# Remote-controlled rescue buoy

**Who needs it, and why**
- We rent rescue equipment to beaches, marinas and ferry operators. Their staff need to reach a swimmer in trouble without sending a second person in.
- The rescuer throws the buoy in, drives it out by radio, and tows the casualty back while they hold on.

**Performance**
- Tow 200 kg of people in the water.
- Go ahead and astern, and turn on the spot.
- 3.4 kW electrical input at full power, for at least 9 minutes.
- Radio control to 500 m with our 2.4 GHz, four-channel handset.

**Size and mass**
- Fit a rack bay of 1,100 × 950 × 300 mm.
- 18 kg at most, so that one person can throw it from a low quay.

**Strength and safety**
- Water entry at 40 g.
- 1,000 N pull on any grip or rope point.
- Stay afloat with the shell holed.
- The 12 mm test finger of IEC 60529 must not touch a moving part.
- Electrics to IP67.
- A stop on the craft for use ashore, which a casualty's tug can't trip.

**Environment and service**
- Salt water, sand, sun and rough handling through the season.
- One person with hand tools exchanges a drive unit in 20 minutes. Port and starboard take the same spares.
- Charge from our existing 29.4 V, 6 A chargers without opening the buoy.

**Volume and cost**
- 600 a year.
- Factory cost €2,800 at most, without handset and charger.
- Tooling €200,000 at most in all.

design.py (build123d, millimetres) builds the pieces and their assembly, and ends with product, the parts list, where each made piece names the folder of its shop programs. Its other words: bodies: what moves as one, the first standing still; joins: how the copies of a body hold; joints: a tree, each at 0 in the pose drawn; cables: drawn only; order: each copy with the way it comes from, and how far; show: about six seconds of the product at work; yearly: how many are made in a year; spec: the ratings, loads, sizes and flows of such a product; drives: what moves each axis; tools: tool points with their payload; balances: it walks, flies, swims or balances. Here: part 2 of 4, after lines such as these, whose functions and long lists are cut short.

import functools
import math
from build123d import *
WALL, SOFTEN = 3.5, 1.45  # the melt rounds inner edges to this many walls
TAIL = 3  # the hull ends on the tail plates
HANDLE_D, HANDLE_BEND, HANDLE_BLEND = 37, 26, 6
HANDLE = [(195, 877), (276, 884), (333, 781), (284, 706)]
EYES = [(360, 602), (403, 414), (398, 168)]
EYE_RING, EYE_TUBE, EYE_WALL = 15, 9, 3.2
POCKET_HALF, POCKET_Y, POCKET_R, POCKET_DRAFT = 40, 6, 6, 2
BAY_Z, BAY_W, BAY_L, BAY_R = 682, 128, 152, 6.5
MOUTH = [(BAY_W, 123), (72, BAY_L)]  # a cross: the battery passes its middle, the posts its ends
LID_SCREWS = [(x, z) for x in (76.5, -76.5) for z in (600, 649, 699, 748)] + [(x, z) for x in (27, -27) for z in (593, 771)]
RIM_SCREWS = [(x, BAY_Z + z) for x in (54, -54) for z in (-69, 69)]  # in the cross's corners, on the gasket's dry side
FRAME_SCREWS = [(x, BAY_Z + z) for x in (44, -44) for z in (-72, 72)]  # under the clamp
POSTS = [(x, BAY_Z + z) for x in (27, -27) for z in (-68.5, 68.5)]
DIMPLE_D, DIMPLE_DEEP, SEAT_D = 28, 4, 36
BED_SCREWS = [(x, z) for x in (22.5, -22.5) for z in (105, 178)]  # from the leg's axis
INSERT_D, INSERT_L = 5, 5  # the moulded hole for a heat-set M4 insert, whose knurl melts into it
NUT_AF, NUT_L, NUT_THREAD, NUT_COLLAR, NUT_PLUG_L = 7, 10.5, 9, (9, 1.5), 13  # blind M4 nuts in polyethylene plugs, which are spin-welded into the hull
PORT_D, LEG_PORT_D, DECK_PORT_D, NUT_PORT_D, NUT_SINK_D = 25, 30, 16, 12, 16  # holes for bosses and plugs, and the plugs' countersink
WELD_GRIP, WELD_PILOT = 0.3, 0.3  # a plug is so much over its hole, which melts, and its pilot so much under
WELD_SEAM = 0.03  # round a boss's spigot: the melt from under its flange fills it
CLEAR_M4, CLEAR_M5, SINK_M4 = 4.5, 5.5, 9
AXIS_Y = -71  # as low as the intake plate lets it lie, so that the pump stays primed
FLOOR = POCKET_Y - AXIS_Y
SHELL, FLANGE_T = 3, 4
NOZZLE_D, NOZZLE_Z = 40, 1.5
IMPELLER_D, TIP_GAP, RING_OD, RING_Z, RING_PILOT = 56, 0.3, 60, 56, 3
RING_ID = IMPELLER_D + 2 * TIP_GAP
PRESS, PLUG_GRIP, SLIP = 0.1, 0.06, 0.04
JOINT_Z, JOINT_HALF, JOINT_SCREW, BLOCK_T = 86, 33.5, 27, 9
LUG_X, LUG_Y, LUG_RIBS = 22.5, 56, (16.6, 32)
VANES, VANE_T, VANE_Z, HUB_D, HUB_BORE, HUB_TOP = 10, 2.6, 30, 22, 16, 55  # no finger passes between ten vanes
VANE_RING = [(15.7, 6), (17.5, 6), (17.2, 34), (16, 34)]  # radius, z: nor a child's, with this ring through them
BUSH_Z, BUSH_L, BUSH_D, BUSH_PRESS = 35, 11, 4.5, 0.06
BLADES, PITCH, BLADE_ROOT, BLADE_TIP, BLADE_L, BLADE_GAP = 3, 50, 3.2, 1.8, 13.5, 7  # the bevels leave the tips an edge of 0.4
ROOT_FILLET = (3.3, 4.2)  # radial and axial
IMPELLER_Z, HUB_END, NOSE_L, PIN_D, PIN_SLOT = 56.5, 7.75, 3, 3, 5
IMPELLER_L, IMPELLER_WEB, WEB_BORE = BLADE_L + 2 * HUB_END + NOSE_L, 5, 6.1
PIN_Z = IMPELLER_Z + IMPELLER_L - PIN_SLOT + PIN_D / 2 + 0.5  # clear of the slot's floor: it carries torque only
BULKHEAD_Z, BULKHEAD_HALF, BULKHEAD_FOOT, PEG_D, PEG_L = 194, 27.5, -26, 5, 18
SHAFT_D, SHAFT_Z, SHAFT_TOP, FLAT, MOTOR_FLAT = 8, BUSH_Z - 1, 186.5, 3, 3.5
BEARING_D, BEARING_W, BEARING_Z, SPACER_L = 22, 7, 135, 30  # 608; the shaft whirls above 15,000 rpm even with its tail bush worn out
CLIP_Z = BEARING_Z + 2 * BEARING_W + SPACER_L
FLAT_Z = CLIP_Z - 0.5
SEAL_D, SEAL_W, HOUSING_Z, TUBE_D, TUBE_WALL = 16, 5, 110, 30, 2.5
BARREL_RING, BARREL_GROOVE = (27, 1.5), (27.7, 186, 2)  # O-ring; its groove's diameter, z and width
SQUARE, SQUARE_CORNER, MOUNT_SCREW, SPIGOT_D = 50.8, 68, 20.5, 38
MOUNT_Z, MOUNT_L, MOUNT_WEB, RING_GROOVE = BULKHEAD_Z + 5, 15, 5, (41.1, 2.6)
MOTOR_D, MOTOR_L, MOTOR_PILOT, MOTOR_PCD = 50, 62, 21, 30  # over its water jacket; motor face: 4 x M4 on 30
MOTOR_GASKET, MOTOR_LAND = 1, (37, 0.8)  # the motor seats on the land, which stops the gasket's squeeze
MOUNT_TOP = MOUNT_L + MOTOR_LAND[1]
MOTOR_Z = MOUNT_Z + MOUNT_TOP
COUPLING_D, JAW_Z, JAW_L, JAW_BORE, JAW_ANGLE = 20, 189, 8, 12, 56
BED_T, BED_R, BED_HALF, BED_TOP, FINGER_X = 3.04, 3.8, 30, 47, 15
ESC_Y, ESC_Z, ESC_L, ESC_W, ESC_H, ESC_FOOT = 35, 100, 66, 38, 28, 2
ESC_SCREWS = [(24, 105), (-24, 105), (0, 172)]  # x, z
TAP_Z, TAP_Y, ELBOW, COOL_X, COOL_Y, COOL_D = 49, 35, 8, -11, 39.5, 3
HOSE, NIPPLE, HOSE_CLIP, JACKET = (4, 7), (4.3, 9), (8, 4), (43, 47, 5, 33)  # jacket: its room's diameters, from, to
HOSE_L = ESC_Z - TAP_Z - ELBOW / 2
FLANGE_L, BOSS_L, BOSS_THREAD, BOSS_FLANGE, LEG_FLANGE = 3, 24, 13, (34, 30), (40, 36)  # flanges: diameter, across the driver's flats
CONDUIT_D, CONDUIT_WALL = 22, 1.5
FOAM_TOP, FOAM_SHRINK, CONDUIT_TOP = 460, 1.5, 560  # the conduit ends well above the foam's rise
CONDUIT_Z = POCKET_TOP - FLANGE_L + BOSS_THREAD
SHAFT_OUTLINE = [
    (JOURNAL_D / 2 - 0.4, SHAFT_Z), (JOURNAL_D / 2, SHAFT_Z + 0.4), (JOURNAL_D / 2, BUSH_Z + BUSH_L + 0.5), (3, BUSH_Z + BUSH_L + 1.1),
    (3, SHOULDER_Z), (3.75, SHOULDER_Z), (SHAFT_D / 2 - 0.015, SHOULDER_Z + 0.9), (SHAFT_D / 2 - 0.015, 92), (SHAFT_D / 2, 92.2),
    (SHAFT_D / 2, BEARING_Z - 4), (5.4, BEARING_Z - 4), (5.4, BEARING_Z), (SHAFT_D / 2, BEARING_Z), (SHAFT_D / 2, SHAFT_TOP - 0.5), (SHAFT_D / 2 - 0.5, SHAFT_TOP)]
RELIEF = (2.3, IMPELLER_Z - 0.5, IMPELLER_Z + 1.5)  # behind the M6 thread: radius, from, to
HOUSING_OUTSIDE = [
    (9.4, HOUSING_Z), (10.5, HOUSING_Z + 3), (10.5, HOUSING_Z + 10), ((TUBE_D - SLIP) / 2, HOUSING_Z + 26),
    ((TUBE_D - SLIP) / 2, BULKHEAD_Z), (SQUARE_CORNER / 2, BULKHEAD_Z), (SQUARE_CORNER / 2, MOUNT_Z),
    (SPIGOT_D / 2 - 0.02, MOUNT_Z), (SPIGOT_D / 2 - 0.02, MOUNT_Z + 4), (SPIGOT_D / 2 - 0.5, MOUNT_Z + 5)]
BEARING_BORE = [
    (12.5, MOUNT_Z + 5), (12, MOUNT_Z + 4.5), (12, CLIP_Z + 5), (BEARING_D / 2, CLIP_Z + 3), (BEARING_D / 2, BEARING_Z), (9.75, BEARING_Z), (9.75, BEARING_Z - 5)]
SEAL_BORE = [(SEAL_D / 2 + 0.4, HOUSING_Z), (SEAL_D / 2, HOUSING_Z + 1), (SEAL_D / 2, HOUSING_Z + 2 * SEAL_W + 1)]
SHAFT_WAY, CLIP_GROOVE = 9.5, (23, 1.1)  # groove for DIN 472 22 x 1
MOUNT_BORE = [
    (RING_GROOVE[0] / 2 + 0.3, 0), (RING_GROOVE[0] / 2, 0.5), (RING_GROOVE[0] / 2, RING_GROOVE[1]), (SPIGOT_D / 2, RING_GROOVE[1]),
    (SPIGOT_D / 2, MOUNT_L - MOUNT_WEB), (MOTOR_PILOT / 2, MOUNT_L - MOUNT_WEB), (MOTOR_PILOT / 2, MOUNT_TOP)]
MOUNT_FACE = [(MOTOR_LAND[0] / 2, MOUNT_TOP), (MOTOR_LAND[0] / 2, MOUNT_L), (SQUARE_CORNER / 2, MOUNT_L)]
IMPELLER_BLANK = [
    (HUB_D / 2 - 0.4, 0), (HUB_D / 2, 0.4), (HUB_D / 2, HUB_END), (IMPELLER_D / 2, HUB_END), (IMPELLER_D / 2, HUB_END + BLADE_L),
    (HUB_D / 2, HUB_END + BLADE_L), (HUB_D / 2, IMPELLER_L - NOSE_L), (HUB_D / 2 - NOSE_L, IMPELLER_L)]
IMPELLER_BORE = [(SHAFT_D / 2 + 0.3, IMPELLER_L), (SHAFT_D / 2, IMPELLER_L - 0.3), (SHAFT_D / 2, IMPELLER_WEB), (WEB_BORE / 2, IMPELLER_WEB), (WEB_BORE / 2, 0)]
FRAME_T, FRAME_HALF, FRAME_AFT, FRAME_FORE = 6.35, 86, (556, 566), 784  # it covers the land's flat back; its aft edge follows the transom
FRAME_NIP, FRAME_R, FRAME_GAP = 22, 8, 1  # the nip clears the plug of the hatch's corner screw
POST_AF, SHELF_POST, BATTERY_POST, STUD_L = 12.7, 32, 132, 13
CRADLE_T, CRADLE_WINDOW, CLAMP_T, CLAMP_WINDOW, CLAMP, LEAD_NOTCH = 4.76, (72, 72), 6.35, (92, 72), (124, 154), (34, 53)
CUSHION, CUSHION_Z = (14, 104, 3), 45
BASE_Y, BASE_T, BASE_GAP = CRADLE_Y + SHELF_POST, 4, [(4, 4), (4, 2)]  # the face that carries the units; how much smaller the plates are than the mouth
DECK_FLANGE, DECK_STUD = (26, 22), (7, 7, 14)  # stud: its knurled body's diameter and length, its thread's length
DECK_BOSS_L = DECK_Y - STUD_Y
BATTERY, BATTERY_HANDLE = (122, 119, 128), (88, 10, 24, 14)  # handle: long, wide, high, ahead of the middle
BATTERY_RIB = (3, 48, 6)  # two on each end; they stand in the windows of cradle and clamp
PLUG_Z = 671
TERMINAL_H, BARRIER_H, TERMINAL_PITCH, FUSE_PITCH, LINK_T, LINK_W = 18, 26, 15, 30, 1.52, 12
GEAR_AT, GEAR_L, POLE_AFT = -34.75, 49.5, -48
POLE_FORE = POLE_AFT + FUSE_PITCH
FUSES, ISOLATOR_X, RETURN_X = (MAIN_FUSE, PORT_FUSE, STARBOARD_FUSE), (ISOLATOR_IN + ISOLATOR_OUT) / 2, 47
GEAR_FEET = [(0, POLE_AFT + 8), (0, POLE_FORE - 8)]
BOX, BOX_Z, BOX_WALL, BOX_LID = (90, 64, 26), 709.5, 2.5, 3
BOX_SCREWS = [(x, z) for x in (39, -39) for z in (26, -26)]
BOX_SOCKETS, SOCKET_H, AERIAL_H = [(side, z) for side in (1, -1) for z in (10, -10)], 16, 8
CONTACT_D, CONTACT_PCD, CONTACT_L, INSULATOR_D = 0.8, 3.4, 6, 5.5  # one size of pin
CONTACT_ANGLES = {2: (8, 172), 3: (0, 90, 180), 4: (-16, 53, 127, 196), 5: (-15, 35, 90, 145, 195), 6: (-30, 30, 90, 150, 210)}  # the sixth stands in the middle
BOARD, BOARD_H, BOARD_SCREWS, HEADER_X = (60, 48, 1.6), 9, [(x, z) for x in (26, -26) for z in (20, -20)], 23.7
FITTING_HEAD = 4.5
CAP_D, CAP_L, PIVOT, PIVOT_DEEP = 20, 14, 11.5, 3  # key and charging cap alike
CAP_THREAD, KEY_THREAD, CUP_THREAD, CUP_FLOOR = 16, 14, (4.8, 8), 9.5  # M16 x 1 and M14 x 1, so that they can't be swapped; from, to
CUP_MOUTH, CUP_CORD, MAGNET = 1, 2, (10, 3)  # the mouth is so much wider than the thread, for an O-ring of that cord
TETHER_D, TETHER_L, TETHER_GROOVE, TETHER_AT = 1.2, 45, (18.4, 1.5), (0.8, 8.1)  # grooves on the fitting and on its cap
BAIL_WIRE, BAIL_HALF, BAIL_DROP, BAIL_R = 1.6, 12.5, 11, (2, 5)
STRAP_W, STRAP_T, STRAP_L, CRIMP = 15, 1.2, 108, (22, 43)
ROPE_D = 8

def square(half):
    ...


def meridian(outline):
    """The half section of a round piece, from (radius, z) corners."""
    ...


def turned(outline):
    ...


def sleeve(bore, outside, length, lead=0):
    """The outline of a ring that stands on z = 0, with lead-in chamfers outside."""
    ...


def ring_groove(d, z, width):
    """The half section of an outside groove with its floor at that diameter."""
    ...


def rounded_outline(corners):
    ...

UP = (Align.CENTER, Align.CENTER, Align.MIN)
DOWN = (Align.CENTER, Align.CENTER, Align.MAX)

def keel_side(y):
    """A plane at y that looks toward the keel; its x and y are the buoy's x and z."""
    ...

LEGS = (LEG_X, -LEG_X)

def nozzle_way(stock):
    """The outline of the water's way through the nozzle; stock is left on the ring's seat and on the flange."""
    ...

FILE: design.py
def make_stator_nozzle(stock=0):
    r, hub, tap = NOZZLE_D / 2 + SHELL, HUB_D / 2, keel_side(TAP_Y) * Pos(0, TAP_Z)
    outside = [(RING_OD / 2 + SHELL, JOINT_Z - FLANGE_T), (RING_OD / 2 + SHELL - 0.4, RING_Z - 1), (RING_ID / 2 + SHELL - 0.1, RING_Z - 5),
               (RING_ID / 2 + SHELL - 0.3, 43.5), (r + 0.1, 5.5), (r, NOZZLE_Z)]
    wall = meridian([*nozzle_way(stock), (RING_OD / 2 + SHELL, JOINT_Z + stock), *outside])
    cone = meridian([(1.5, 12), (2.8, 12), (hub, VANE_Z), (hub - 0.3, HUB_TOP), (HUB_BORE / 2 - stock, HUB_TOP), (HUB_BORE / 2 - 1.8 * stock, BUSH_Z),
                     (HUB_BORE / 2 - 0.9, BUSH_Z), (HUB_BORE / 2 - 1, VANE_Z + 0.5), (1.6, 17)])
    vane_field = meridian([(hub - 1, VANE_Z), (hub, VANE_Z), (NOZZLE_D / 2 + 0.1, 6), (NOZZLE_D / 2 + 1.5, 6), (RING_ID / 2 + 1, 44), (RING_ID / 2 + 1, HUB_TOP - 1), (hub - 1, HUB_TOP - 1)])
    vane_ring = meridian(VANE_RING)
    with BuildPart() as vanes:
        with BuildSketch(Plane.XY.offset(NOZZLE_Z)):
            with PolarLocations(20, VANES):
                Rectangle(28, VANE_T)
        extrude(amount=HUB_TOP, taper=0.6)
        revolve(vane_ring, Axis.Z)  # the field below trims it flush with the vanes' edges
        revolve(vane_field, Axis.Z, mode=Mode.INTERSECT)
    with BuildPart() as fittings:
        with BuildSketch(Plane.XY.offset(JOINT_Z)) as flange:  # with two lugs for the bed; hose and supply plug pass between them
            with Locations((0, -JOINT_HALF)):
                RectangleRounded(2 * JOINT_HALF + 1, JOINT_HALF + LUG_Y + 8, JOINT_HALF - JOINT_SCREW, align=(Align.CENTER, Align.MIN))
            with Locations((0, TAP_Y + 0.5)):
                RectangleRounded(2 * FINGER_X, FLOOR, 2, align=(Align.CENTER, Align.MIN), mode=Mode.SUBTRACT)
        extrude(amount=-FLANGE_T, taper=1)
        if stock:
            extrude(flange.sketch, stock)
        with BuildSketch(Plane.XY.offset(JOINT_Z - FLANGE_T)):  # two ribs behind each lug
            with Locations(*[(side * x, 0) for x in LUG_RIBS for side in (1, -1)]):
                Rectangle(2.4, LUG_Y + 2, align=(Align.CENTER, Align.MIN))
        extrude(amount=-8, taper=1)
        with Locations(tap):  # boss for the cooling water's elbow, between two vanes
            Cone(ELBOW / 2 + 1, ELBOW / 2 + 1.3, ELBOW, align=UP)
        Cylinder(RING_OD / 2 + 0.5, 2 * JOINT_Z, align=UP, mode=Mode.SUBTRACT)
    with BuildPart() as nozzle:
        revolve(wall, Axis.Z)
        revolve(cone, Axis.Z)
        add([vanes.part, fittings.part])
        with Locations((0, 0, JOINT_Z + stock)):
            with Locations(*square(JOINT_SCREW)):
                Cylinder(CLEAR_M4 / 2, FLANGE_T + stock, align=DOWN, mode=Mode.SUBTRACT)
            with Locations((LUG_X, LUG_Y), (-LUG_X, LUG_Y)):
                Cylinder(CLEAR_M5 / 2 + 0.25, FLANGE_T + stock, align=DOWN, mode=Mode.SUBTRACT)
        with Locations(tap):  # cored blind, then drilled through and tapped M5
            if stock:
                Cone(2, 1.9, TAP_Y - RING_OD / 2, align=UP, mode=Mode.SUBTRACT)
            else:
                Cylinder(2.5, 2 * ELBOW, mode=Mode.SUBTRACT)
    return nozzle.part


RING_L = JOINT_Z + RING_PILOT - RING_Z


def make_wear_ring():
    """Knurled outside, and shut in between nozzle and duct."""
    return turned(sleeve(RING_ID, RING_OD + PRESS, RING_L, 0.5))


def make_stator_bush():
    """Knurled outside; pressing closes its bore by about 0.03. Pump pressure drives water through it and out at the cone's tip."""
    outline = sleeve(BUSH_D, HUB_BORE + BUSH_PRESS, BUSH_L, 0.5)
    return turned([*outline[:-1], (BUSH_D / 2 + 0.5, BUSH_L), (BUSH_D / 2, BUSH_L - 0.5)])


def blade_face():
    """Half a blade's thickness along the axis, from the hub to the tip, as (radius, z)."""
    a, b = ROOT_FILLET
    root = [(HUB_D / 2 + a * (1 - math.cos(t)), BLADE_ROOT / 2 + b * (1 - math.sin(t))) for t in (math.radians(5 * k) for k in range(19))]
    return [*root, (IMPELLER_D / 2 + 1, BLADE_TIP / 2)]


def make_impeller():
    """Three right-handed blades of one pitch; two slots in the nose take the drive pin's plain ends."""
    blank, face, span = meridian([*IMPELLER_BLANK, *IMPELLER_BORE]), blade_face(), PITCH / BLADES
    start = Pos(0, 0, HUB_END + BLADE_L / 2 - span / 2) * Rot(0, 0, -180 / BLADES)
    with BuildPart() as blade:
        with BuildSketch(Plane.XZ):
            with BuildLine():
                for k in (1, -1):
                    root = [(r, k * z) for r, z in face[3:-1:3]]
                    Spline(root)
                    Polyline(root[-1], (face[-1][0], k * face[-1][1]), (face[-1][0], 0))
                    Polyline(root[0], (HUB_D / 2 - 1, k * (face[0][1] + 2)), (HUB_D / 2 - 1, 0))
            make_face()
        sweep(path=Edge.make_helix(PITCH, span, HUB_D / 2), is_frenet=True)
    with BuildPart() as impeller:
        Cylinder(HUB_D / 2, IMPELLER_L, align=UP)
        with PolarLocations(0, BLADES):
            add(blade.part.moved(start))
        with BuildSketch():
            with PolarLocations(HUB_D / 2 - 0.3 + 15, BLADES, start_angle=180 / BLADES):
                SlotOverall(30, BLADE_GAP)
        extrude(amount=IMPELLER_L, mode=Mode.SUBTRACT)
        revolve(blank, Axis.Z, mode=Mode.INTERSECT)  # the blank's faces bevel the blades' edges
        with Locations((0, 0, IMPELLER_L)):
            Box(HUB_D + 2, PIN_D + 0.2, PIN_SLOT, align=DOWN, mode=Mode.SUBTRACT)
    return impeller.part


SHAFT_TAP, SHAFT_DRILL = 9, 12


def make_pump_shaft():
    """The seals run on hard chrome."""
    section = meridian([(0, SHAFT_Z), *SHAFT_OUTLINE, (2, SHAFT_TOP), (2, SHAFT_TOP - SHAFT_TAP), (1.65, SHAFT_TOP - SHAFT_TAP), (1.65, SHAFT_TOP - SHAFT_DRILL), (0, SHAFT_TOP - SHAFT_DRILL - 1)])
    relief = meridian([(RELIEF[0], RELIEF[1]), (5, RELIEF[1]), (5, RELIEF[2]), (RELIEF[0], RELIEF[2])])
    with BuildPart() as shaft:
        revolve(section, Axis.Z)
        revolve(relief, Axis.Z, mode=Mode.SUBTRACT)
        with Locations((FLAT, 0, FLAT_Z)):  # drives the coupling
            Box(2, SHAFT_D, 10, align=(Align.MIN, Align.CENTER, Align.MIN), mode=Mode.SUBTRACT)
        with Locations(Plane.YZ * Pos(0, PIN_Z)):
            Cylinder(PIN_D / 2, 2 * SHAFT_D, mode=Mode.SUBTRACT)
    return shaft.part


SPACERS = {"inner": (SHAFT_D + 0.03, 11), "outer": (19, BEARING_D - 0.1)}  # bore, outside: a matched pair


def make_inner_spacer():
    return turned(sleeve(*SPACERS["inner"], SPACER_L, 0.3))


def make_outer_spacer():
    return turned(sleeve(*SPACERS["outer"], SPACER_L, 0.3))


def make_bearing_housing():
    way = [(SHAFT_WAY / 2, BEARING_BORE[-1][1]), (SHAFT_WAY / 2, SEAL_BORE[-1][1])]
    section, groove = meridian([*HOUSING_OUTSIDE, *BEARING_BORE, *way, *SEAL_BORE[::-1]]), ring_groove(*BARREL_GROOVE)
    with BuildPart() as housing:
        revolve(section, Axis.Z)
        Box(SQUARE, SQUARE, 2 * MOTOR_Z, align=UP, mode=Mode.INTERSECT)
        with Locations((0, 0, CLIP_Z)):
            Cylinder(CLIP_GROOVE[0] / 2, CLIP_GROOVE[1], align=UP, mode=Mode.SUBTRACT)
        revolve(groove, Axis.Z, mode=Mode.SUBTRACT)
        with Locations(*[(x, y, MOUNT_Z) for x, y in square(MOUNT_SCREW)]):
            Hole(CLEAR_M4 / 2, MOUNT_Z - BULKHEAD_Z)
    return housing.part


def sectors(bore, angle, starts):
    """Jaws of the coupling, or lobes of its spider."""
    with BuildSketch() as fan:
        for a in starts:
            Polygon((0, 0), *[(COUPLING_D * math.cos(t), COUPLING_D * math.sin(t)) for t in (math.radians(a), math.radians(a + angle))], align=None)
        Circle(COUPLING_D / 2, mode=Mode.INTERSECT)
        Circle(bore / 2, mode=Mode.SUBTRACT)
    return fan.sketch


JAWS, JAW_HIGH, HUB_AFT, HUB_WEB = (2, 182), JAW_L - 0.5, CLIP_Z - JAW_Z, 2
HUB_NOSE = [(5.7, HUB_AFT), (5.7, HUB_AFT + 2), (COUPLING_D / 2, HUB_AFT + 2)]
D_BORE, D_FLAT, D_CUTTER, D_RUN = SHAFT_D + 0.04, FLAT + 0.03, 3.175, 5.4


def make_pump_hub():
    """It takes the coupling's spider. Its D-bore sits on the shaft's flat; an end screw draws it against the bearings."""
    section, jaws = meridian([(CLEAR_M4 / 2, 0), (CLEAR_M4 / 2, HUB_AFT), *HUB_NOSE, (COUPLING_D / 2, 0)]), sectors(JAW_BORE, JAW_ANGLE, JAWS)
    with BuildPart() as hub:
        revolve(section, Axis.Z)
        extrude(jaws, JAW_HIGH, dir=(0, 0, 1))
        with BuildSketch(Plane.XY.offset(HUB_AFT)):
            Circle(D_BORE / 2)
            with Locations((D_FLAT, 0)):
                Rectangle(SHAFT_D, SHAFT_D, align=(Align.MIN, Align.CENTER), mode=Mode.SUBTRACT)
            with Locations((D_FLAT - D_CUTTER / 2, 0)):  # the cutter runs past the flat's two edges
                SlotCenterToCenter(D_RUN, D_CUTTER, rotation=90)
        extrude(amount=-HUB_AFT - HUB_WEB, mode=Mode.SUBTRACT)
    return hub.part


MOTOR_SCREWS = [(MOTOR_PCD / 2 * x, MOTOR_PCD / 2 * y) for x, y in ((1, 0), (0, 1), (-1, 0), (0, -1))]


def make_motor_mount():
    section = meridian([(SQUARE_CORNER / 2, 0), *MOUNT_BORE, *MOUNT_FACE])
    with BuildPart() as mount:
        revolve(section, Axis.Z)
        Box(SQUARE, SQUARE, MOUNT_TOP, align=UP, mode=Mode.INTERSECT)
        with Locations(*square(MOUNT_SCREW), *MOTOR_SCREWS):
            Hole(CLEAR_M4 / 2)
    return mount.part


MOTOR_GASKET_D = (MOTOR_LAND[0] + 0.5, MOTOR_D - 2)


def make_motor_gasket():
    """Seals the motor's face outside its screws."""
    return turned(sleeve(*MOTOR_GASKET_D, MOTOR_GASKET))


def channel(width, high, t, r):
    """The section of a bent U that stands on y = 0."""
    with BuildSketch() as section:
        RectangleRounded(width, 2 * high + 20, r + t, align=(Align.CENTER, Align.MIN))
        with Locations((0, t)):
            RectangleRounded(width - 2 * t, 2 * high + 20, r, align=(Align.CENTER, Align.MIN), mode=Mode.SUBTRACT)
        Rectangle(width + 2, high, align=(Align.CENTER, Align.MIN), mode=Mode.INTERSECT)
    return section.sketch


# The bed lies about the middle of its base: x across the leg, y toward the bow, z toward the keel.
BED_L, BED_Z, BED_HIGH = BULKHEAD_Z + BED_T - JOINT_Z, (BULKHEAD_Z + BED_T + JOINT_Z) / 2, FLOOR - BED_TOP
BED_HOLES, BED_NOTCH, CLINCH_D = [(x, z - BED_Z) for x, z in BED_SCREWS], 12, 6.4
BED_END_HOLES = ((-1, CLINCH_D), (1, PEG_D + 0.4))


def make_pump_bed():
    section = Plane.YZ * channel(BED_L, BED_HIGH, BED_T, BED_R)
    with BuildPart() as bed:
        extrude(section, BED_HALF, both=True)
        with BuildSketch():  # at each end the leads pass between two fingers
            with PolarLocations(0, 2), Locations((0, BED_L / 2 - BED_NOTCH)):
                RectangleRounded(2 * FINGER_X, 40, 2, align=(Align.CENTER, Align.MIN))
            with Locations(*BED_HOLES):
                Circle(CLEAR_M4 / 2)
        extrude(amount=BED_HIGH, mode=Mode.SUBTRACT)
        for end, d in BED_END_HOLES:
            with Locations(*[Pos(x, end * BED_L / 2, FLOOR - LUG_Y) * Rot(90, 0, 0) for x in (LUG_X, -LUG_X)]):
                Cylinder(d / 2, 3 * BED_T, mode=Mode.SUBTRACT)
    return bed.part


def boss_outside(flange, port, flange_l=FLANGE_L, length=BOSS_L):
    return [(flange[0] / 2 - 0.8, 0), (flange[0] / 2, 0.8), (flange[0] / 2, flange_l), (port / 2 - WELD_SEAM, flange_l), (port / 2 - WELD_SEAM, length - 1), (port / 2 - 0.6, length)]


def spun_boss(outside, inside, flats):
    """A boss that is spin-welded into the hull with its flange pressed on the wall; two flats on its flange take the driver."""
    section = meridian([*outside, *inside])
    with BuildPart() as boss:
        revolve(section, Axis.Z)
        Box(2 * flats, flats, 2 * BOSS_L, align=UP, mode=Mode.INTERSECT)
    return boss.part


WELD_BOSS, LEG_BOSS = boss_outside(BOSS_FLANGE, PORT_D), boss_outside(LEG_FLANGE, LEG_PORT_D)
DECK_BOSS = boss_outside(DECK_FLANGE, DECK_PORT_D, DIMPLE_DEEP, DECK_BOSS_L)
CONDUIT_SEAT, STUD_FLOOR = CONDUIT_D - PRESS, DECK_BOSS_L - DECK_STUD[1] - 0.5
WELD_BOSS_BORE, BOSS_RELIEF = 20.1, (25.2, 2.5)  # behind the threads; relief: diameter, width


def make_weld_boss():
    """M20 x 1.5 at its flange, for a sealed fitting."""
    return spun_boss(WELD_BOSS, [(WELD_BOSS_BORE / 2, BOSS_L), (WELD_BOSS_BORE / 2, BOSS_THREAD), (10, BOSS_THREAD), (10, 0)], BOSS_FLANGE[1])


def make_leg_boss():
    """M25 x 1.5 for the gland. The conduit is pushed through it after welding."""
    r, floor = BOSS_RELIEF[0] / 2, BOSS_THREAD + BOSS_RELIEF[1]
    return spun_boss(LEG_BOSS, [(CONDUIT_SEAT / 2, BOSS_L), (CONDUIT_SEAT / 2, floor), (r, floor), (r, BOSS_THREAD), (12.5, BOSS_THREAD), (12.5, 0)], LEG_FLANGE[1])


def make_deck_boss():
    """Blind, so that the deck stays closed; a stud is melted into its inner end."""
    return spun_boss(DECK_BOSS, [(DECK_STUD[0] / 2, DECK_BOSS_L), (DECK_STUD[0] / 2, STUD_FLOOR), (0, STUD_FLOOR), (0, 0)], DECK_FLANGE[1])


def make_conduit():
    return turned(sleeve(CONDUIT_D - 2 * CONDUIT_WALL, CONDUIT_D, CONDUIT_TOP - CONDUIT_Z))


# ---------------------------------------------------------------- The battery bay
# Its pieces lie about the middle of the bay: x to port, y toward the bow, z toward the keel.
POST_HOLES, RIM_HOLES = ([(x, z - BAY_Z) for x, z in spots] for spots in (POSTS, RIM_SCREWS))
FRAME_TAPS = [(x, z - BAY_Z) for x, z in RIM_SCREWS + FRAME_SCREWS if x > 0]
UNIT_HOLES = [(at + x, y) for at in (*FUSES, ISOLATOR_X, RETURN_X) for x, y in GEAR_FEET] + [(x, BOX_Z - BAY_Z + y) for x, y in BOX_SCREWS]


def cross():
    """The outline that passes the bay's mouth, with the holes for the posts."""
    with BuildSketch() as outline:
        for (wide, long), (across, along) in zip(MOUTH, BASE_GAP):
            RectangleRounded(wide - across, long - along, BAY_R)
        with Locations(*POST_HOLES):
            Circle(CLEAR_M5 / 2 + 0.15, mode=Mode.SUBTRACT)
    return outline.sketch


def make_base_plate():
    """Acetal, which insulates the switchgear. It passes the mouth with its units, but without leads, and drops over the deck's four studs."""
    outline = cross()
    with BuildPart() as plate:
        extrude(outline, BASE_T)
        with Locations(*UNIT_HOLES):
            Hole(CLEAR_M4 / 2)
    return plate.part


POST_TAP, POST_DRILL = 11, 14
POST_CHAMFER = [(6.1, 0), (7.5, 0.8)]  # takes the corners off each end


def post(length, tapped_ends):
    """Hexagon bar, tapped M5 at the ends named."""
    hole = turned([(0, 0), (2.5, 0), (2.5, POST_TAP), (2.1, POST_TAP), (2.1, POST_DRILL), (0, POST_DRILL + 1.26)])
    blank = meridian([(0, 0), *POST_CHAMFER, *[(r, length - z) for r, z in POST_CHAMFER[::-1]], (0, length)])
    with BuildPart() as bar:
        with BuildSketch():
            RegularPolygon(POST_AF / 2, 6, major_radius=False)
        extrude(amount=length)
        revolve(blank, Axis.Z, mode=Mode.INTERSECT)
        with Locations(*[Pos(0, 0, z) * Rot(180 * bool(z), 0, 0) for z in tapped_ends]):
            add(hole, mode=Mode.SUBTRACT)
    return bar.part


def make_shelf_post():
    return post(SHELF_POST, (0, SHELF_POST))


STUD_RELIEF = (1.9, 1.5)  # radius, width


def make_battery_post():
    bar = post(BATTERY_POST, (BATTERY_POST,))
    stud = meridian([(0, 0), (STUD_RELIEF[0], 0), (STUD_RELIEF[0], -STUD_RELIEF[1]), (2.5, -STUD_RELIEF[1]), (2.5, 0.6 - STUD_L), (1.9, -STUD_L), (0, -STUD_L)])
    with BuildPart() as piece:
        add(bar)
        revolve(stud, Axis.Z)
    return piece.part


def make_battery_cradle():
    outline = cross()
    with BuildPart() as cradle:
        extrude(outline, CRADLE_T)
        with BuildSketch():
            RectangleRounded(*CRADLE_WINDOW, BAY_R)
        extrude(amount=CRADLE_T, mode=Mode.SUBTRACT)
    return cradle.part


def make_rim_frame():
    """The port half; turned over, it is the starboard one. It lies behind the land, over the plugs, and takes the battery's load to the well's walls and the transom."""
    inner, (aft_middle, aft_side) = FRAME_GAP / 2, FRAME_AFT
    corners = [(inner, aft_middle, 2), (FRAME_HALF, aft_side, FRAME_R), (FRAME_HALF, FRAME_FORE - FRAME_NIP, FRAME_R),
               (FRAME_HALF - FRAME_NIP, FRAME_FORE, FRAME_R), (inner, FRAME_FORE, 2)]
    outline = rounded_outline([(x, z - BAY_Z, r) for x, z, r in corners])
    with BuildPart() as frame:
        with BuildSketch():
            add(outline)
            for wide, long in MOUTH:
                RectangleRounded(wide + FRAME_GAP, long + FRAME_GAP, BAY_R, mode=Mode.SUBTRACT)
            for spots, d in ((LID_SCREWS, NUT_PORT_D + FRAME_GAP), (RIM_SCREWS + FRAME_SCREWS, 4)):
                with Locations(*[(x, z - BAY_Z) for x, z in spots if x > 0]):
                    Circle(d / 2, mode=Mode.SUBTRACT)
        extrude(amount=FRAME_T)
    return frame.part


def make_battery_clamp():
    """Its corners lie on the land and are screwed through it to the rim frame. Handle and plug stand in its window; the leads pass the notch."""
    with BuildPart() as clamp:
        with BuildSketch():
            RectangleRounded(*CLAMP, BAY_R)
            RectangleRounded(*CLAMP_WINDOW, BAY_R, mode=Mode.SUBTRACT)
            with Locations((0, -LEAD_NOTCH[1])):
                RectangleRounded(LEAD_NOTCH[0], 40, BAY_R, align=(Align.CENTER, Align.MAX), mode=Mode.SUBTRACT)
            for holes, d in ((POST_HOLES, CLEAR_M5), (RIM_HOLES, CLEAR_M4 + 0.5)):
                with Locations(*holes):
                    Circle(d / 2, mode=Mode.SUBTRACT)
        extrude(amount=CLAMP_T)
    return clamp.part


def make_battery_cushion():
    with BuildPart() as cushion:
        with BuildSketch():
            RectangleRounded(*CUSHION[:2], 2)
        extrude(amount=CUSHION[2])
    return cushion.part


def link(poles):
    """Tinned copper: 12 x 1.52 carries the 136 A of both drives."""
    with BuildPart() as bar:
        with BuildSketch():
            SlotCenterToCenter((poles - 1) * TERMINAL_PITCH, LINK_W)
            with GridLocations(TERMINAL_PITCH, 0, poles, 1):
                Circle(CLEAR_M5 / 2, mode=Mode.SUBTRACT)
        extrude(amount=LINK_T)
    return bar.part


def make_fuse_link():
    """From the main fuse to the isolator."""
    return link(2)


def make_branch_link():
    """From the isolator to the two branch fuses."""
    return link(3)


def make_control_board():
    with BuildPart() as board:
        with BuildSketch():
            RectangleRounded(*BOARD[:2], 2)
            with Locations(*BOARD_SCREWS):
                Circle(1.6, mode=Mode.SUBTRACT)
        extrude(amount=BOARD[2])
    return board.part


# ---------------------------------------------------------------- Key, cap, their bails and the ropes
CAP_OUTSIDE = [(CAP_D / 2 - 0.4, 0), (CAP_D / 2, 0.4), (CAP_D / 2, CAP_L - 1), (CAP_D / 2 - 1, CAP_L)]
MAGNET_POCKET = [(MAGNET[0] / 2 + 0.05, CUP_FLOOR), (MAGNET[0] / 2 + 0.05, CUP_FLOOR + MAGNET[1])]
PIVOT_D = BAIL_WIRE + 0.2


def cup_inside(d):
    """A plain mouth for the O-ring, a thread of that diameter, and its relief."""
    (start, end), mouth = CUP_THREAD, (d + CUP_MOUTH) / 2
    return [(mouth + 0.3, 0), (mouth, 0.8), (mouth, start), (d / 2, start), (d / 2, end), (d / 2 + 0.1, end), (d / 2 + 0.1, CUP_FLOOR)]


def cup(inside):
    """A cup with a groove for its tether and two blind holes for a bail."""
    section = meridian([*inside[::-1], *CAP_OUTSIDE, (0, CAP_L), (0, inside[-1][1])])
    groove = ring_groove(TETHER_GROOVE[0], TETHER_AT[1], TETHER_GROOVE[1])
    hole = turned([(0, -1), (PIVOT_D / 2, -1), (PIVOT_D / 2, PIVOT_DEEP), (0, PIVOT_DEEP + 0.3 * PIVOT_D)])
    with BuildPart() as cap:
        revolve(section, Axis.Z)
        revolve(groove, Axis.Z, mode=Mode.SUBTRACT)
        with Locations(*[Pos(side * CAP_D / 2, 0, PIVOT) * Rot(0, -90 * side, 0) for side in (1, -1)]):
            add(hole, mode=Mode.SUBTRACT)
    return cap.part


def make_screw_cap():
    """Shuts the charging socket, M16 x 1. The O-ring bears in its plain mouth, and seals and brakes it for the first two turns."""
    return cup(cup_inside(CAP_THREAD))


def make_key():
    """Screws onto the switch, M14 x 1, where its magnet closes the reed. It comes off only by three turns against its O-ring: a hard pull on the strap opens the bail and leaves the key on."""
    return cup(cup_inside(KEY_THREAD) + MAGNET_POCKET)

def make_tether():
    """A cord with two loose eyes, one on the fitting and one on its key or cap."""
    r, (neck, cap) = (TETHER_GROOVE[0] + TETHER_D) / 2, TETHER_AT
    ends = (neck + TETHER_GROOVE[1] / 2, -cap - TETHER_GROOVE[1] / 2)
    with BuildPart() as tether:
        with BuildLine(Plane.YZ) as line:
            FilletPolyline([(r, ends[0]), (TETHER_L, ends[0]), (TETHER_L, ends[1]), (r, ends[1])], radius=3 * TETHER_D)
        with BuildSketch(Plane((0, r, ends[0]), z_dir=(0, 1, 0))):
            Circle(0.45 * TETHER_D)
        sweep(path=line.wire())
        with Locations(*[(0, 0, z) for z in ends]):
            Torus(r, TETHER_D / 2)
    return tether.part


BAIL_END = CAP_D / 2 - PIVOT_DEEP + 0.3


def make_bail():
    """A wire D, closed into the two holes with pliers; it hangs toward -z."""
    with BuildPart() as bail:
        with BuildLine(Plane.XZ) as line:
            FilletPolyline([(BAIL_END, 0), (BAIL_HALF, 0), (BAIL_HALF, -BAIL_DROP), (-BAIL_HALF, -BAIL_DROP), (-BAIL_HALF, 0), (-BAIL_END, 0)],
                           radius=[*BAIL_R, *BAIL_R[::-1]])
        with BuildSketch(Plane.YZ.offset(BAIL_END)):
            Circle(BAIL_WIRE / 2)
        sweep(path=line.wire())
    return bail.part


def make_pull_strap():
    """Webbing folded round the bail, crimped, and looped for a finger."""
    def loop(grow):
        eye, belly = BAIL_WIRE / 2 + grow, 5.5 + grow
        with BuildSketch(Plane.YZ) as outline:
            Circle(eye)
            Polygon((-eye, 0), (-grow - 0.01, -CRIMP[0]), (grow + 0.01, -CRIMP[0]), (eye, 0), align=None)
            Polygon((-grow - 0.01, -CRIMP[1]), (-belly, 7 - STRAP_L), (belly, 7 - STRAP_L), (grow + 0.01, -CRIMP[1]), align=None)
            with Locations((0, 7 - STRAP_L)):
                Circle(belly)
            if grow:
                with Locations((0, -sum(CRIMP) / 2)):
                    Rectangle(2 * grow + 0.02, CRIMP[1] - CRIMP[0])
        return outline.sketch

    outside, eyes = loop(STRAP_T), loop(0)
    with BuildPart() as strap:
        extrude(outside, STRAP_W / 2, dir=(1, 0, 0), both=True)
        extrude(eyes, STRAP_W / 2, dir=(1, 0, 0), both=True, mode=Mode.SUBTRACT)
    return strap.part


def make_strap_crimp():
    with BuildPart() as crimp:
        with BuildSketch(Plane.XY.offset(-CRIMP[0])):
            RectangleRounded(STRAP_W + 2, 2 * STRAP_T + 1.6, 1.2)
            Rectangle(STRAP_W, 2 * STRAP_T + 0.02, mode=Mode.SUBTRACT)
        extrude(amount=CRIMP[0] - CRIMP[1])
    return crimp.part


def rope_line():
    """The port rope: hitched round the handle, through two eyes, and hitched to the third."""
    def round_about(a, b, r, angles, rise=0):
        frame = Plane(a, x_dir=(0, 1, 0), z_dir=Vector(b) - Vector(a))
        return [frame.from_local_coords((r * math.cos(t), r * math.sin(t), rise * k)) for k, t in enumerate(map(math.radians, angles))]

    def wraps(a, b, start):
        return round_about(a, b, ROPE_D + 0.9, range(start, start + 3 * 360 + 1, 60), (Vector(b) - Vector(a)).length / 18)

    def through(x, z, lean):
        arc = [(eye * math.sin(t), EYE_RING - eye * math.cos(t)) for t in map(math.radians, (80, 40))]
        return [(Pos(x, 0, z) * Rot(0, -lean, 0) * Pos(0.5, y, up)).position for y, up in [*arc, (0, 0), *[(-y, -up) for y, up in arc[::-1]]]]

    eye, (x, z) = EYE_TUBE + ROPE_D / 2, EYES[2]
    top, low = ((322, -18, 706), (336, -18, 669)), ((x + 2, -12, z + 52), (x + 2, -12, z + 96))
    noose = round_about((313, 0, 750), (HANDLE[2][0], 0, HANDLE[2][1]), (HANDLE_D + ROPE_D) / 2 - 0.1, range(230, -51, -40))
    bight = [(x, -eye * math.cos(t), z + EYE_RING - eye * math.sin(t)) for t in map(math.radians, range(0, 181, 45))]
    return [*wraps(*top, 210)[::-1], (327, -21, 717), (329, -8, 730), *noose, (329, 6, 730), (322, -5, 717), top[0], (329, -18, 687.5), top[1], (341, -13, 655), (347, 6, 637),
            *through(*EYES[0], 17), (371, -15, 545), (385, -5, 490), (398, 9, 453), *through(*EYES[1], 4), (396, -17, 370), (395, -16, 320),
            (x + 1, -12, z + 112), low[1], (x + 2, -12, z + 74), low[0], (x + 2, -12, z + 35), *bight, (x + 2, 9, z + 34), *wraps(*low, 0)]


def make_grab_rope(side=1):
    lay = Edge.make_spline([Vector(side * x, y, z) for x, y, z in rope_line()])
    path = Wire([lay.trim(k / 30, (k + 1) / 30) for k in range(30)])
    with BuildPart() as rope:
        with BuildSketch(Plane(lay @ 0, z_dir=lay % 0)):
            Circle(ROPE_D / 2)
        sweep(path=path)
    return rope.part


# ---------------------------------------------------------------- Bought units, to their outside sizes
def terminal_block(columns, poles, high=TERMINAL_H):
    """A unit on two M4 feet. Each M5 terminal lies at the end of a trough, whose walls part it from the next and keep its lug from turning."""
    with BuildPart() as unit:
        with BuildSketch():
            with Locations((0, GEAR_AT)):
                RectangleRounded(columns * TERMINAL_PITCH - 0.2, GEAR_L, 0.8)
        extrude(amount=BARRIER_H)
        with Locations(*GEAR_FEET):
            Cylinder(2, 7, align=UP, mode=Mode.SUBTRACT)
        for x, y, turns in poles:
            with Locations((x, y, high)):
                Cylinder(2.5, 8, align=DOWN, mode=Mode.SUBTRACT)
            with Locations(*[Pos(x, y, high) * Rot(0, 0, turn) * Pos(0, TROUGH_W / 2) for turn in turns]):
                Box(TROUGH_W, GEAR_L, BARRIER_H, align=(Align.CENTER, Align.MAX, Align.MIN), mode=Mode.SUBTRACT)
    return unit.part


FUSE_TAB, COVER_T, HALF_PITCH = 0.8, 1.2, TERMINAL_PITCH / 2
# Terminals: x, y, and the ways that their troughs open (0 aft, 90 to port).
FUSE_POLES = [(0, POLE_AFT, (0,)), (0, POLE_FORE, (0, 90, -90))]
ISOLATOR_POLES = [(side * HALF_PITCH, POLE_FORE, (side * 90,)) for side in (1, -1)]
RETURN_POLES = ISOLATOR_POLES + [(side * HALF_PITCH, POLE_AFT, (0,)) for side in (1, -1)]
FUSE_AT = (POLE_AFT + POLE_FORE) / 2
TROUGH_W, COVER_CLIP, CLIP_AT, BARB = LINK_W + 0.4, (24, 1.6), FUSE_AT - 5, 0.4  # clip: long, deep


def make_isolator():
    return terminal_block(2, ISOLATOR_POLES)


def make_fuse_holder():
    block = terminal_block(1, FUSE_POLES, TERMINAL_H - FUSE_TAB)
    with BuildPart() as holder:
        add(block)
        with Locations((0, CLIP_AT, BARRIER_H - COVER_CLIP[1] - 0.1)):  # grooves for the cover's barbs
            Box(TROUGH_W + 2 * BARB + 0.1, COVER_CLIP[0] + 0.4, 2 * BARB + 0.15, align=UP, mode=Mode.SUBTRACT)
    return holder.part


def make_fuse_cover():
    half, deep = TROUGH_W / 2 - 0.05, COVER_CLIP[1]
    tongue = [(half, 0), (half, 2 * BARB - deep), (half + BARB, 2 * BARB - deep), (half, -deep)]
    with BuildPart() as cover:
        with BuildSketch():
            with Locations((0, GEAR_AT)):
                RectangleRounded(TERMINAL_PITCH - 0.2, GEAR_L, 0.8)
        extrude(amount=COVER_T)
        with BuildSketch(Plane.XZ.offset(-CLIP_AT)):  # it snaps in between the holder's walls
            Polygon(*tongue, *[(-x, z) for x, z in tongue[::-1]], align=None)
        extrude(amount=COVER_CLIP[0] / 2, both=True)
    return cover.part


def make_return_bar():
    return terminal_block(2, RETURN_POLES)


def midi_fuse():
    with BuildPart() as fuse:  # MIDI: M5 holes 30 apart
        with BuildSketch():
            RectangleRounded(12, 41, 2)
            with GridLocations(0, FUSE_PITCH, 1, 2):
                Circle(CLEAR_M5 / 2, mode=Mode.SUBTRACT)
        extrude(amount=FUSE_TAB)
        Box(12, 16, 7, align=UP)
    return fuse.part


LUG_T, LUG_L, LUG_H = 1.5, 22, 4
MAIN_D, POWER_D, SIGNAL_D, EARTH_D, WIRE_D = 8, 6.5, 4, 2.4, 1.2  # silicone leads of 16 and 10 mm2, sheathed cores, 1 mm2, flat pigtails
SMALL_LUG_L = 15


def cable_lug(barrel, length=LUG_L):
    """Its barrel is sleeved."""
    with BuildPart() as lug:
        with BuildSketch():
            with Locations((0, -3)):
                SlotOverall(17, 11, rotation=90)
            Circle(CLEAR_M5 / 2, mode=Mode.SUBTRACT)
        extrude(amount=LUG_T)
        with BuildSketch(Plane((0, -9, min(LUG_H, barrel / 2 + 0.75)), z_dir=(0, -1, 0))):
            Circle(barrel / 2)
        extrude(amount=length - 9)
    return lug.part


def make_battery():
    long, wide, high, ahead = BATTERY_HANDLE
    with BuildPart() as battery:
        Box(*BATTERY, align=UP)
        fillet(battery.edges(), 7)
        for z, window in ((0, CRADLE_WINDOW), (BATTERY[2], CLAMP_WINDOW)):
            with Locations((0, 0, z)), GridLocations(window[0] - BATTERY_RIB[0] - 1, 0, 2, 1):
                Box(*BATTERY_RIB[:2], 2 * BATTERY_RIB[2])
        with Locations((0, PLUG_Z - BAY_Z, BATTERY[2])):  # keyed socket
            Box(26, 14, 10, align=DOWN, mode=Mode.SUBTRACT)
        with BuildSketch(Plane.XZ.offset(-ahead)):  # the handle that lifts it out
            with Locations((0, BATTERY[2])):
                RectangleRounded(long, 2 * high, 10)
                RectangleRounded(long - 12, 2 * high - 10, 5, mode=Mode.SUBTRACT)
        extrude(amount=wide / 2, both=True)
    return battery.part


PLUG, PLUG_LEAD_H = (36, 34, 19), 14.5


def make_battery_plug():
    with BuildPart() as plug:
        with Locations((0, -6)):
            Box(*PLUG, align=UP)
        fillet(plug.edges().filter_by(Axis.Z), 4)
        Box(26 + PLUG_GRIP, 14 + PLUG_GRIP, 9.5, align=DOWN)  # its seal grips the socket
    return plug.part


SOCKET_D, SOCKET_NOSE, SOCKET_TAIL, SOCKET_HEX, BOX_PLUG_L = 8, 9, 6.5, (10, 2), 28
BOX_PORTS = [Pos(side * BOX[0] / 2, y, SOCKET_H) * Rot(0, 90 * side, 0) * Rot(0, 0, 90) for side, y in BOX_SOCKETS] + [Pos(0, BOX[1] / 2, AERIAL_H) * Rot(-90, 0, 0)]


def make_control_box():
    with BuildPart() as box:
        with BuildSketch():
            RectangleRounded(*BOX[:2], 4)
        extrude(amount=BOX[2])
        with BuildSketch(Plane.XY.offset(BOX_WALL)):
            RectangleRounded(BOX[0] - 2 * BOX_WALL, BOX[1] - 2 * BOX_WALL, 1.5)
            with Locations(*[(x * 1.02, y * 1.04) for x, y in BOX_SCREWS]):
                RectangleRounded(10, 10, 3, mode=Mode.SUBTRACT)
        extrude(amount=BOX[2], mode=Mode.SUBTRACT)
        with Locations(*BOARD_SCREWS):
            Cylinder(3, BOARD_H, align=UP)
            with Locations((0, 0, BOARD_H)):
                Cylinder(1.5, 6, align=DOWN, mode=Mode.SUBTRACT)
        with Locations(*BOX_SCREWS):
            Cylinder(2, 7, align=UP, mode=Mode.SUBTRACT)
            with Locations((0, 0, BOX[2])):
                Cylinder(2, 7, align=DOWN, mode=Mode.SUBTRACT)
        with Locations(*BOX_PORTS):
            Cylinder(SOCKET_D / 2 + 0.1, 2 * BOX_WALL, mode=Mode.SUBTRACT)
    return box.part


def make_control_box_lid():
    return plate_with_holes(BOX[:2], 4, BOX_LID, BOX_SCREWS)


def plate_with_holes(size, corner, thick, holes):
    with BuildPart() as plate:
        with BuildSketch():
            RectangleRounded(*size, corner)
            with Locations(*holes):
                Circle(CLEAR_M4 / 2, mode=Mode.SUBTRACT)
        extrude(amount=thick)
    return plate.part


GNSS, RECEIVER = (25, 25, 4), (14, 26, 4)


def gland(thread, thread_l, af, high, holes):
    dome = meridian([(0, -thread_l), (thread / 2, -thread_l), (thread / 2, 5.5), (af * 0.55, 5.5), (af * 0.55, high - 6), (thread / 2, high), (0, high)])
    with BuildPart() as piece:
        revolve(dome, Axis.Z)
        with BuildSketch():
            RegularPolygon(af / 2, 6, major_radius=False)
        extrude(amount=3.5)
        for x, y, d in holes:
            with Locations((x, y)):
                Cylinder(d / 2, 4 * high, mode=Mode.SUBTRACT)
    return piece.part


def make_socket_nut():
    with BuildPart() as nut:
        with BuildSketch():
            RegularPolygon(SOCKET_HEX[0] / 2, 6, major_radius=False)
            Circle(SOCKET_D / 2, mode=Mode.SUBTRACT)
        extrude(amount=SOCKET_HEX[1])
    return nut.part


def contact_spots(poles):
    ring = [Rot(0, 0, angle) * Pos(CONTACT_PCD / 2, 0) for angle in CONTACT_ANGLES[poles]]
    return ring + [Pos(0, 0)] * (poles - len(ring))


def make_box_socket(poles):
    with BuildPart() as socket:
        with Locations((0, 0, -SOCKET_TAIL)):
            Cylinder(SOCKET_D / 2, SOCKET_TAIL + SOCKET_NOSE, align=UP)
        with BuildSketch():
            RegularPolygon(SOCKET_HEX[0] / 2, 6, major_radius=False)
        extrude(amount=SOCKET_HEX[1])
        with BuildSketch(Plane.XY.offset(SOCKET_NOSE)):  # the pins stand in its nose
            Circle(INSULATOR_D / 2 + 0.1)
            with Locations(*contact_spots(poles)):
                Circle(CONTACT_D / 2, mode=Mode.SUBTRACT)
        extrude(amount=-CONTACT_L - 0.5, mode=Mode.SUBTRACT)
    return socket.part


def make_box_plug(poles):
    """Its live contacts lie sunk in the insulator; the coupling nut turns round it."""
    r, mouth = SOCKET_D / 2, SOCKET_HEX[1]
    section = meridian([(0, SOCKET_NOSE), (r, SOCKET_NOSE), (r, mouth), (5, mouth), (5, 20), (3, mouth + BOX_PLUG_L), (0, mouth + BOX_PLUG_L)])
    with BuildPart() as plug:
        revolve(section, Axis.Z)
        with BuildSketch(Plane.XY.offset(SOCKET_NOSE)):
            Circle(INSULATOR_D / 2)
            with Locations(*contact_spots(poles)):
                Circle(CONTACT_D / 2, mode=Mode.SUBTRACT)
        extrude(amount=-CONTACT_L)
    return plug.part


DECK_THREAD = 12


def deck_fitting(d, high):
    """A dome on a hexagon, with M20 x 1.5 toward -z."""
    with BuildPart() as piece:
        Cylinder(d / 2, high, align=UP)
        fillet(piece.edges().sort_by(Axis.Z)[-1], high / 3)
        with BuildSketch():
            RegularPolygon(d / 2 + 0.5, 6, major_radius=False)
        extrude(amount=4)
        Cylinder(10, DECK_THREAD, align=DOWN)
    return piece.part


def make_breather():
    return deck_fitting(23, 11)


def make_aerial():
    return deck_fitting(29, 18)


GLAND_L = 27
LEG_LEADS = [(4.1, 2.1, POWER_D), (-4.1, 2.1, POWER_D), (0, -4.8, SIGNAL_D)]  # in the gland's three-hole seal
# The jet's electrics lie about its axis, at the buoy's z.
ESC_FACE, PHASE_X, PHASE_Y, PHASE_PITCH, PHASE_PLUG, PLUG_NOSE = ESC_Z + ESC_L, 4, 54, 7, (26, 14, 12), (20, 8, 7)
SUPPLY_PLUG, SUPPLY_PITCH, HARNESS_Y, HOOD = (26, 14, 22), 8, 68.5, (23, 35.5, 35, 12)  # hood on the motor: wide, high, from, long
LOOP_Y, LOOP_Z, LOOP_BEND, HARNESS_BOW = POCKET_Y - 4, TAIL + 5.5, 3.1, 21  # the service loop in the pocket's tail; its radius in diameters
JACKET_INLET = ESC_FACE + HOSE_L - MOTOR_Z


def make_speed_controller():
    """Potted on a water-cooled plate, with a keyed socket at each end."""
    inlet, outlet = (0, COOL_Y), (COOL_X, COOL_Y)
    with BuildPart() as unit:
        with Locations((0, ESC_Y, ESC_Z)):
            Box(ESC_W, ESC_H, ESC_L, align=(Align.CENTER, Align.MIN, Align.MIN))
        with BuildSketch(keel_side(ESC_Y)):
            for x, z in ESC_SCREWS:
                SlotCenterPoint((x / 2, z if x else z - 5), (x, z), 9)
                with Locations((x, z)):
                    Circle(CLEAR_M4 / 2, mode=Mode.SUBTRACT)
        extrude(amount=-ESC_FOOT)
        for at, z, align in ((inlet, ESC_Z, DOWN), (outlet, ESC_FACE, UP)):
            with Locations((*at, z)):
                Cylinder(NIPPLE[0] / 2, NIPPLE[1], align=align)
                Cylinder(COOL_D / 2, 2 * (ESC_L - 10), mode=Mode.SUBTRACT)
        with Locations((COOL_X / 2, COOL_Y, ESC_Z + ESC_L / 2)):
            Box(COOL_D + 1 - COOL_X, COOL_D + 1, ESC_L - 16, mode=Mode.SUBTRACT)
        with Locations((0, PHASE_Y, ESC_Z), (PHASE_X, PHASE_Y, ESC_FACE)):
            Box(*PLUG_NOSE[:2], 2 * PLUG_NOSE[2] + 0.4, mode=Mode.SUBTRACT)
    return unit.part


def jet_plug(size):
    with BuildPart() as plug:
        Box(*size, align=UP)
        Box(PLUG_NOSE[0] + PLUG_GRIP, PLUG_NOSE[1] + PLUG_GRIP, PLUG_NOSE[2], align=DOWN)  # its seal grips the socket
    return plug.part


def make_motor_plug():
    return jet_plug(PHASE_PLUG)


def make_supply_plug():
    """Its leads leave aft, into the service loop."""
    return jet_plug(SUPPLY_PLUG)


ELBOW_STUD = 6


def make_water_elbow():
    """Its M5 stud points to -z, its nipple to +y."""
    high = COOL_Y - TAP_Y
    with BuildPart() as elbow:
        Box(ELBOW, ELBOW, high + ELBOW / 2, align=UP)
        Cylinder(2.5, ELBOW_STUD, align=DOWN)
        with Locations(Pos(0, 0, high) * Rot(-90, 0, 0)):
            Cylinder(NIPPLE[0] / 2, ELBOW / 2 + NIPPLE[1], align=UP)
            Cylinder(COOL_D / 2, ELBOW / 2 + NIPPLE[1], align=UP, mode=Mode.SUBTRACT)
        with Locations((0, 0, high + COOL_D / 2 + 0.2)):
            Cylinder(COOL_D / 2 + 0.1, 2 * ELBOW, align=DOWN, mode=Mode.SUBTRACT)
    return elbow.part


MOTOR_SHAFT = MOTOR_Z - JAW_Z - JAW_L - 0.5


def make_motor_stator():
    r = MOTOR_D / 2
    case = meridian([(4.05, -2), (MOTOR_PILOT / 2 - 0.02, -2), (MOTOR_PILOT / 2 - 0.02, 0), (r, 0), (r, MOTOR_L - 2), (r - 2, MOTOR_L), (0, MOTOR_L),
                     (0, MOTOR_L - 2), (4.05, MOTOR_L - 2), (4.05, MOTOR_L - 8), (12.5, MOTOR_L - 8), (12.5, 10), (4.05, 10)])
    bore, outside, start, end = JACKET
    room, riser = meridian([(bore / 2, start), (outside / 2, start), (outside / 2, end), (bore / 2, end)]), start + ELBOW / 2
    with BuildPart() as stator:
        revolve(case, Axis.Z)
        with Locations((PHASE_X, r - 6, HOOD[2])):  # its leads leave aft from a potted hood
            Box(HOOD[0], HOOD[1] - r + 6, HOOD[3], align=(Align.CENTER, Align.MIN, Align.MIN))
        with Locations((COOL_X, COOL_Y, JACKET_INLET)):  # the jacket's inlet
            Box(ELBOW - 1, ELBOW, riser + ELBOW / 2 - JACKET_INLET, align=UP)
            Cylinder(NIPPLE[0] / 2, NIPPLE[1], align=DOWN)
        with Locations(keel_side(COOL_Y) * Pos(COOL_X, riser)):
            Cylinder(ELBOW / 2 - 1, COOL_Y - 19, align=UP)
            with Locations((0, 0, -COOL_D / 2 - 0.2)):
                Cylinder(COOL_D / 2 + 0.1, COOL_Y - 17.5, align=UP, mode=Mode.SUBTRACT)
        with Locations((COOL_X, COOL_Y, riser)):
            Cylinder(COOL_D / 2, riser - JACKET_INLET + NIPPLE[1], align=DOWN, mode=Mode.SUBTRACT)
        revolve(room, Axis.Z, mode=Mode.SUBTRACT)
        with Locations(Plane.YZ.offset(r) * Pos(0, end - COOL_D)):  # and its outlet
            Cylinder(COOL_D / 2, r - (bore + outside) / 4, align=DOWN, mode=Mode.SUBTRACT)
        with Locations(*MOTOR_SCREWS):
            Cylinder(2, 8, align=UP, mode=Mode.SUBTRACT)
    return stator.part


def make_motor_rotor():
    section = meridian([(0, -MOTOR_SHAFT), (3.5, -MOTOR_SHAFT), (4, 0.5 - MOTOR_SHAFT), (4, 10.05), (12, 10.05), (12, MOTOR_L - 8.05), (4, MOTOR_L - 8.05), (4, MOTOR_L - 3), (0, MOTOR_L - 3)])
    with BuildPart() as rotor:
        revolve(section, Axis.Z)
        with Locations((MOTOR_FLAT, 0, -4)):
            Box(2, SHAFT_D, 20, align=(Align.MIN, Align.CENTER, Align.MAX), mode=Mode.SUBTRACT)
    return rotor.part


MOTOR_HUB_L = 11


def make_motor_hub():
    jaws = sectors(JAW_BORE, JAW_ANGLE, [a + 90 for a in JAWS])
    with BuildPart() as hub:
        Cylinder(COUPLING_D / 2, MOTOR_HUB_L, align=UP)
        extrude(jaws, JAW_HIGH, dir=(0, 0, -1))
        Hole(SHAFT_D / 2 + 0.01)
        with Locations(Plane.YZ * Pos(0, MOTOR_HUB_L / 2)):
            Cylinder(2, COUPLING_D, align=UP, mode=Mode.SUBTRACT)
    return hub.part


def make_spider():
    lobes = sectors(9, 34, (58, 148, 238, 328))
    with BuildPart() as spider:
        extrude(lobes, JAW_L, dir=(0, 0, 1))
        Cylinder(5.9, JAW_L, align=UP)
        Hole(4.2)
    return spider.part


def make_shaft_seal():
    r = SEAL_D / 2
    return turned([(r, 0), (r, SEAL_W), (4.6, SEAL_W), (4.6, 3), (SHAFT_D / 2, 1.6), (SHAFT_D / 2, 1), (5.4, 0.6), (5.6, 3.8), (6.8, 3.8), (6.8, 0)])


def make_circlip():
    with BuildPart() as clip:
        with BuildSketch():
            Circle(CLIP_GROOVE[0] / 2)
            Circle(9.3, mode=Mode.SUBTRACT)
            Rectangle(5, 20, align=(Align.CENTER, Align.MIN), mode=Mode.SUBTRACT)
        extrude(amount=1)
    return clip.part


FITTING_L, FITTING_THREAD = 32, (FITTING_HEAD, FITTING_HEAD + 12)


def fitting(nose):
    """A sealed M20 x 1.5 panel fitting with a groove for a tether: its face on z = 0, its nose toward -z."""
    section = meridian([(0, nose[0][1]), *nose, (10, 0), (10, FITTING_THREAD[1]), (9, FITTING_THREAD[1]), (9, FITTING_L), (0, FITTING_L)])
    groove = ring_groove(TETHER_GROOVE[0], TETHER_AT[0], TETHER_GROOVE[1])
    with BuildPart() as piece:
        revolve(section, Axis.Z)
        revolve(groove, Axis.Z, mode=Mode.SUBTRACT)
        with BuildSketch(Plane.XY.offset(FITTING_HEAD)):
            RegularPolygon(12, 6, major_radius=False)
        extrude(amount=TETHER_AT[0] + TETHER_GROOVE[1] - FITTING_HEAD)
    return piece.part


CAP_RING_AT, CAP_RING_GROOVE = 2.65, 2.7


def threaded_nose(d):
    """The thread for key or cap, with the groove for its O-ring behind it."""
    (start, end), land, floor = CUP_THREAD, (d + CUP_MOUTH) / 2 - 0.1, (d - CUP_CORD) / 2
    near, far = CAP_RING_GROOVE / 2 - CAP_RING_AT, -CAP_RING_GROOVE / 2 - CAP_RING_AT
    return [(d / 2 - 0.5, -end), (d / 2, 0.5 - end), (d / 2, 0.2 - start), (land, 0.2 - start), (land, far), (floor, far), (floor, near), (land, near), (land, 0)]


def make_key_switch():
    return fitting(threaded_nose(KEY_THREAD))


def make_charging_socket():
    return fitting(threaded_nose(CAP_THREAD))


# ---------------------------------------------------------------- Standard parts
def screw(head, d, length):
    """Heads: "cap" ISO 4762, "button" ISO 7380, "countersunk" ISO 10642, "pan" ISO 7045, "set" ISO 4026."""
    r = d / 2
    top = {"cap": [(r, 0), (0.75 * d + 0.5, 0), (0.75 * d + 0.5, 0.9 * d), (0.66 * d + 0.5, d), (0, d)],
           "button": [(r, 0), (0.95 * d, 0), (0.95 * d, 0.08 * d), (0.86 * d, 0.22 * d), (0.66 * d, 0.42 * d), (0.39 * d, 0.55 * d), (0, 0.55 * d)],
           "countersunk": [(r, -0.62 * d), (1.12 * d, 0), (0, 0)],
           "pan": [(r, 0), (0.94 * d, 0), (0.94 * d, 0.33 * d), (0.56 * d, 0.75 * d), (0, 0.75 * d)],
           "set": [(r, 0), (0, 0)]}[head]
    section = meridian([(0, -length), (0.39 * d, -length), (r, 0.12 * d - length), *top])
    with BuildPart() as piece:
        revolve(section, Axis.Z)
        with BuildSketch(Plane.XY.offset(top[-1][1])):
            if head == "pan":
                Rectangle(d, 0.2 * d)
                Rectangle(0.2 * d, d)
            else:
                RegularPolygon({"cap": d - 1, "set": r}.get(head, r + 0.5) / 2, 6, major_radius=False)
        extrude(amount=-0.42 * d, mode=Mode.SUBTRACT)
    return piece.part


def make_insert():
    return turned([(2, 0), (2, -INSERT_L), (INSERT_D / 2, -INSERT_L), (INSERT_D / 2, 0)])


def make_lock_nut():
    with BuildPart() as nut:
        with BuildSketch():
            RegularPolygon(5, 6, major_radius=False)
        extrude(amount=5.2)
        Cone(4.9, 4, 7, align=UP)
        Hole(3)
    return nut.part


def o_ring(bore, cord):
    with BuildPart() as ring:
        Torus((bore + cord) / 2, cord / 2)
    return ring.part


def nut_body():
    """A hexagon against turning, and a collar at its blind end against pulling out."""
    with BuildPart() as body:
        with BuildSketch():
            RegularPolygon(NUT_AF / 2, 6, major_radius=False)
        extrude(amount=NUT_L)
        with Locations((0, 0, NUT_L)):
            Cylinder(NUT_COLLAR[0] / 2, NUT_COLLAR[1], align=DOWN)
    return body.part


def make_hull_nut():
    """Blind, and moulded into its plug."""
    body = nut_body()
    with BuildPart() as nut:
        add(body)
        Cylinder(2, NUT_THREAD, align=UP, mode=Mode.SUBTRACT)
    return nut.part


def make_nut_plug():
    """Spun in on a threaded mandrel, whose collar stops on the hull with the head flush. Its cone and its oversize shank melt into the countersunk hole and seal it."""
    nut, shank, pilot = nut_body(), (NUT_PORT_D + WELD_GRIP) / 2, (NUT_PORT_D - WELD_PILOT) / 2
    head = [((NUT_SINK_D + WELD_GRIP) / 2, 0), (shank, (NUT_SINK_D - NUT_PORT_D) / 2)]
    section = meridian([(0, 0), *head, (shank, WALL), (pilot, WALL + 1), (pilot, NUT_PLUG_L - 0.8), (pilot - 0.5, NUT_PLUG_L), (0, NUT_PLUG_L)])
    with BuildPart() as plug:
        revolve(section, Axis.Z)
        add(nut, mode=Mode.SUBTRACT)
    return plug.part


def make_deck_stud():
    d, body, length = DECK_STUD
    return turned([(0, -body), (d / 2, -body), (d / 2, 0), (2.5, 0), (2.5, length - 0.6), (1.9, length), (0, length)])


def make_clinch_nut():
    return turned([(2.5, -0.9), (CLINCH_D / 2, -0.9), (CLINCH_D / 2, 0), (4.35, 0), (4.35, 2), (2.5, 2)])


def module(size):
    with BuildPart() as piece:
        Box(*size, align=UP)
    return piece.part


def pin(d, length, lead):
    return turned([(0, 0), *sleeve(0, d, length, lead)[1:-1], (0, length)])


# ---------------------------------------------------------------- Places
FLIP = Rot(180, 0, 0)
JETS = [Pos(leg, AXIS_Y) for leg in LEGS]
PIN_L, WASHER_T, WAVE_T = 14, 1.6, 0.5
BEARINGS = (BEARING_Z, BEARING_Z + BEARING_W + SPACER_L)
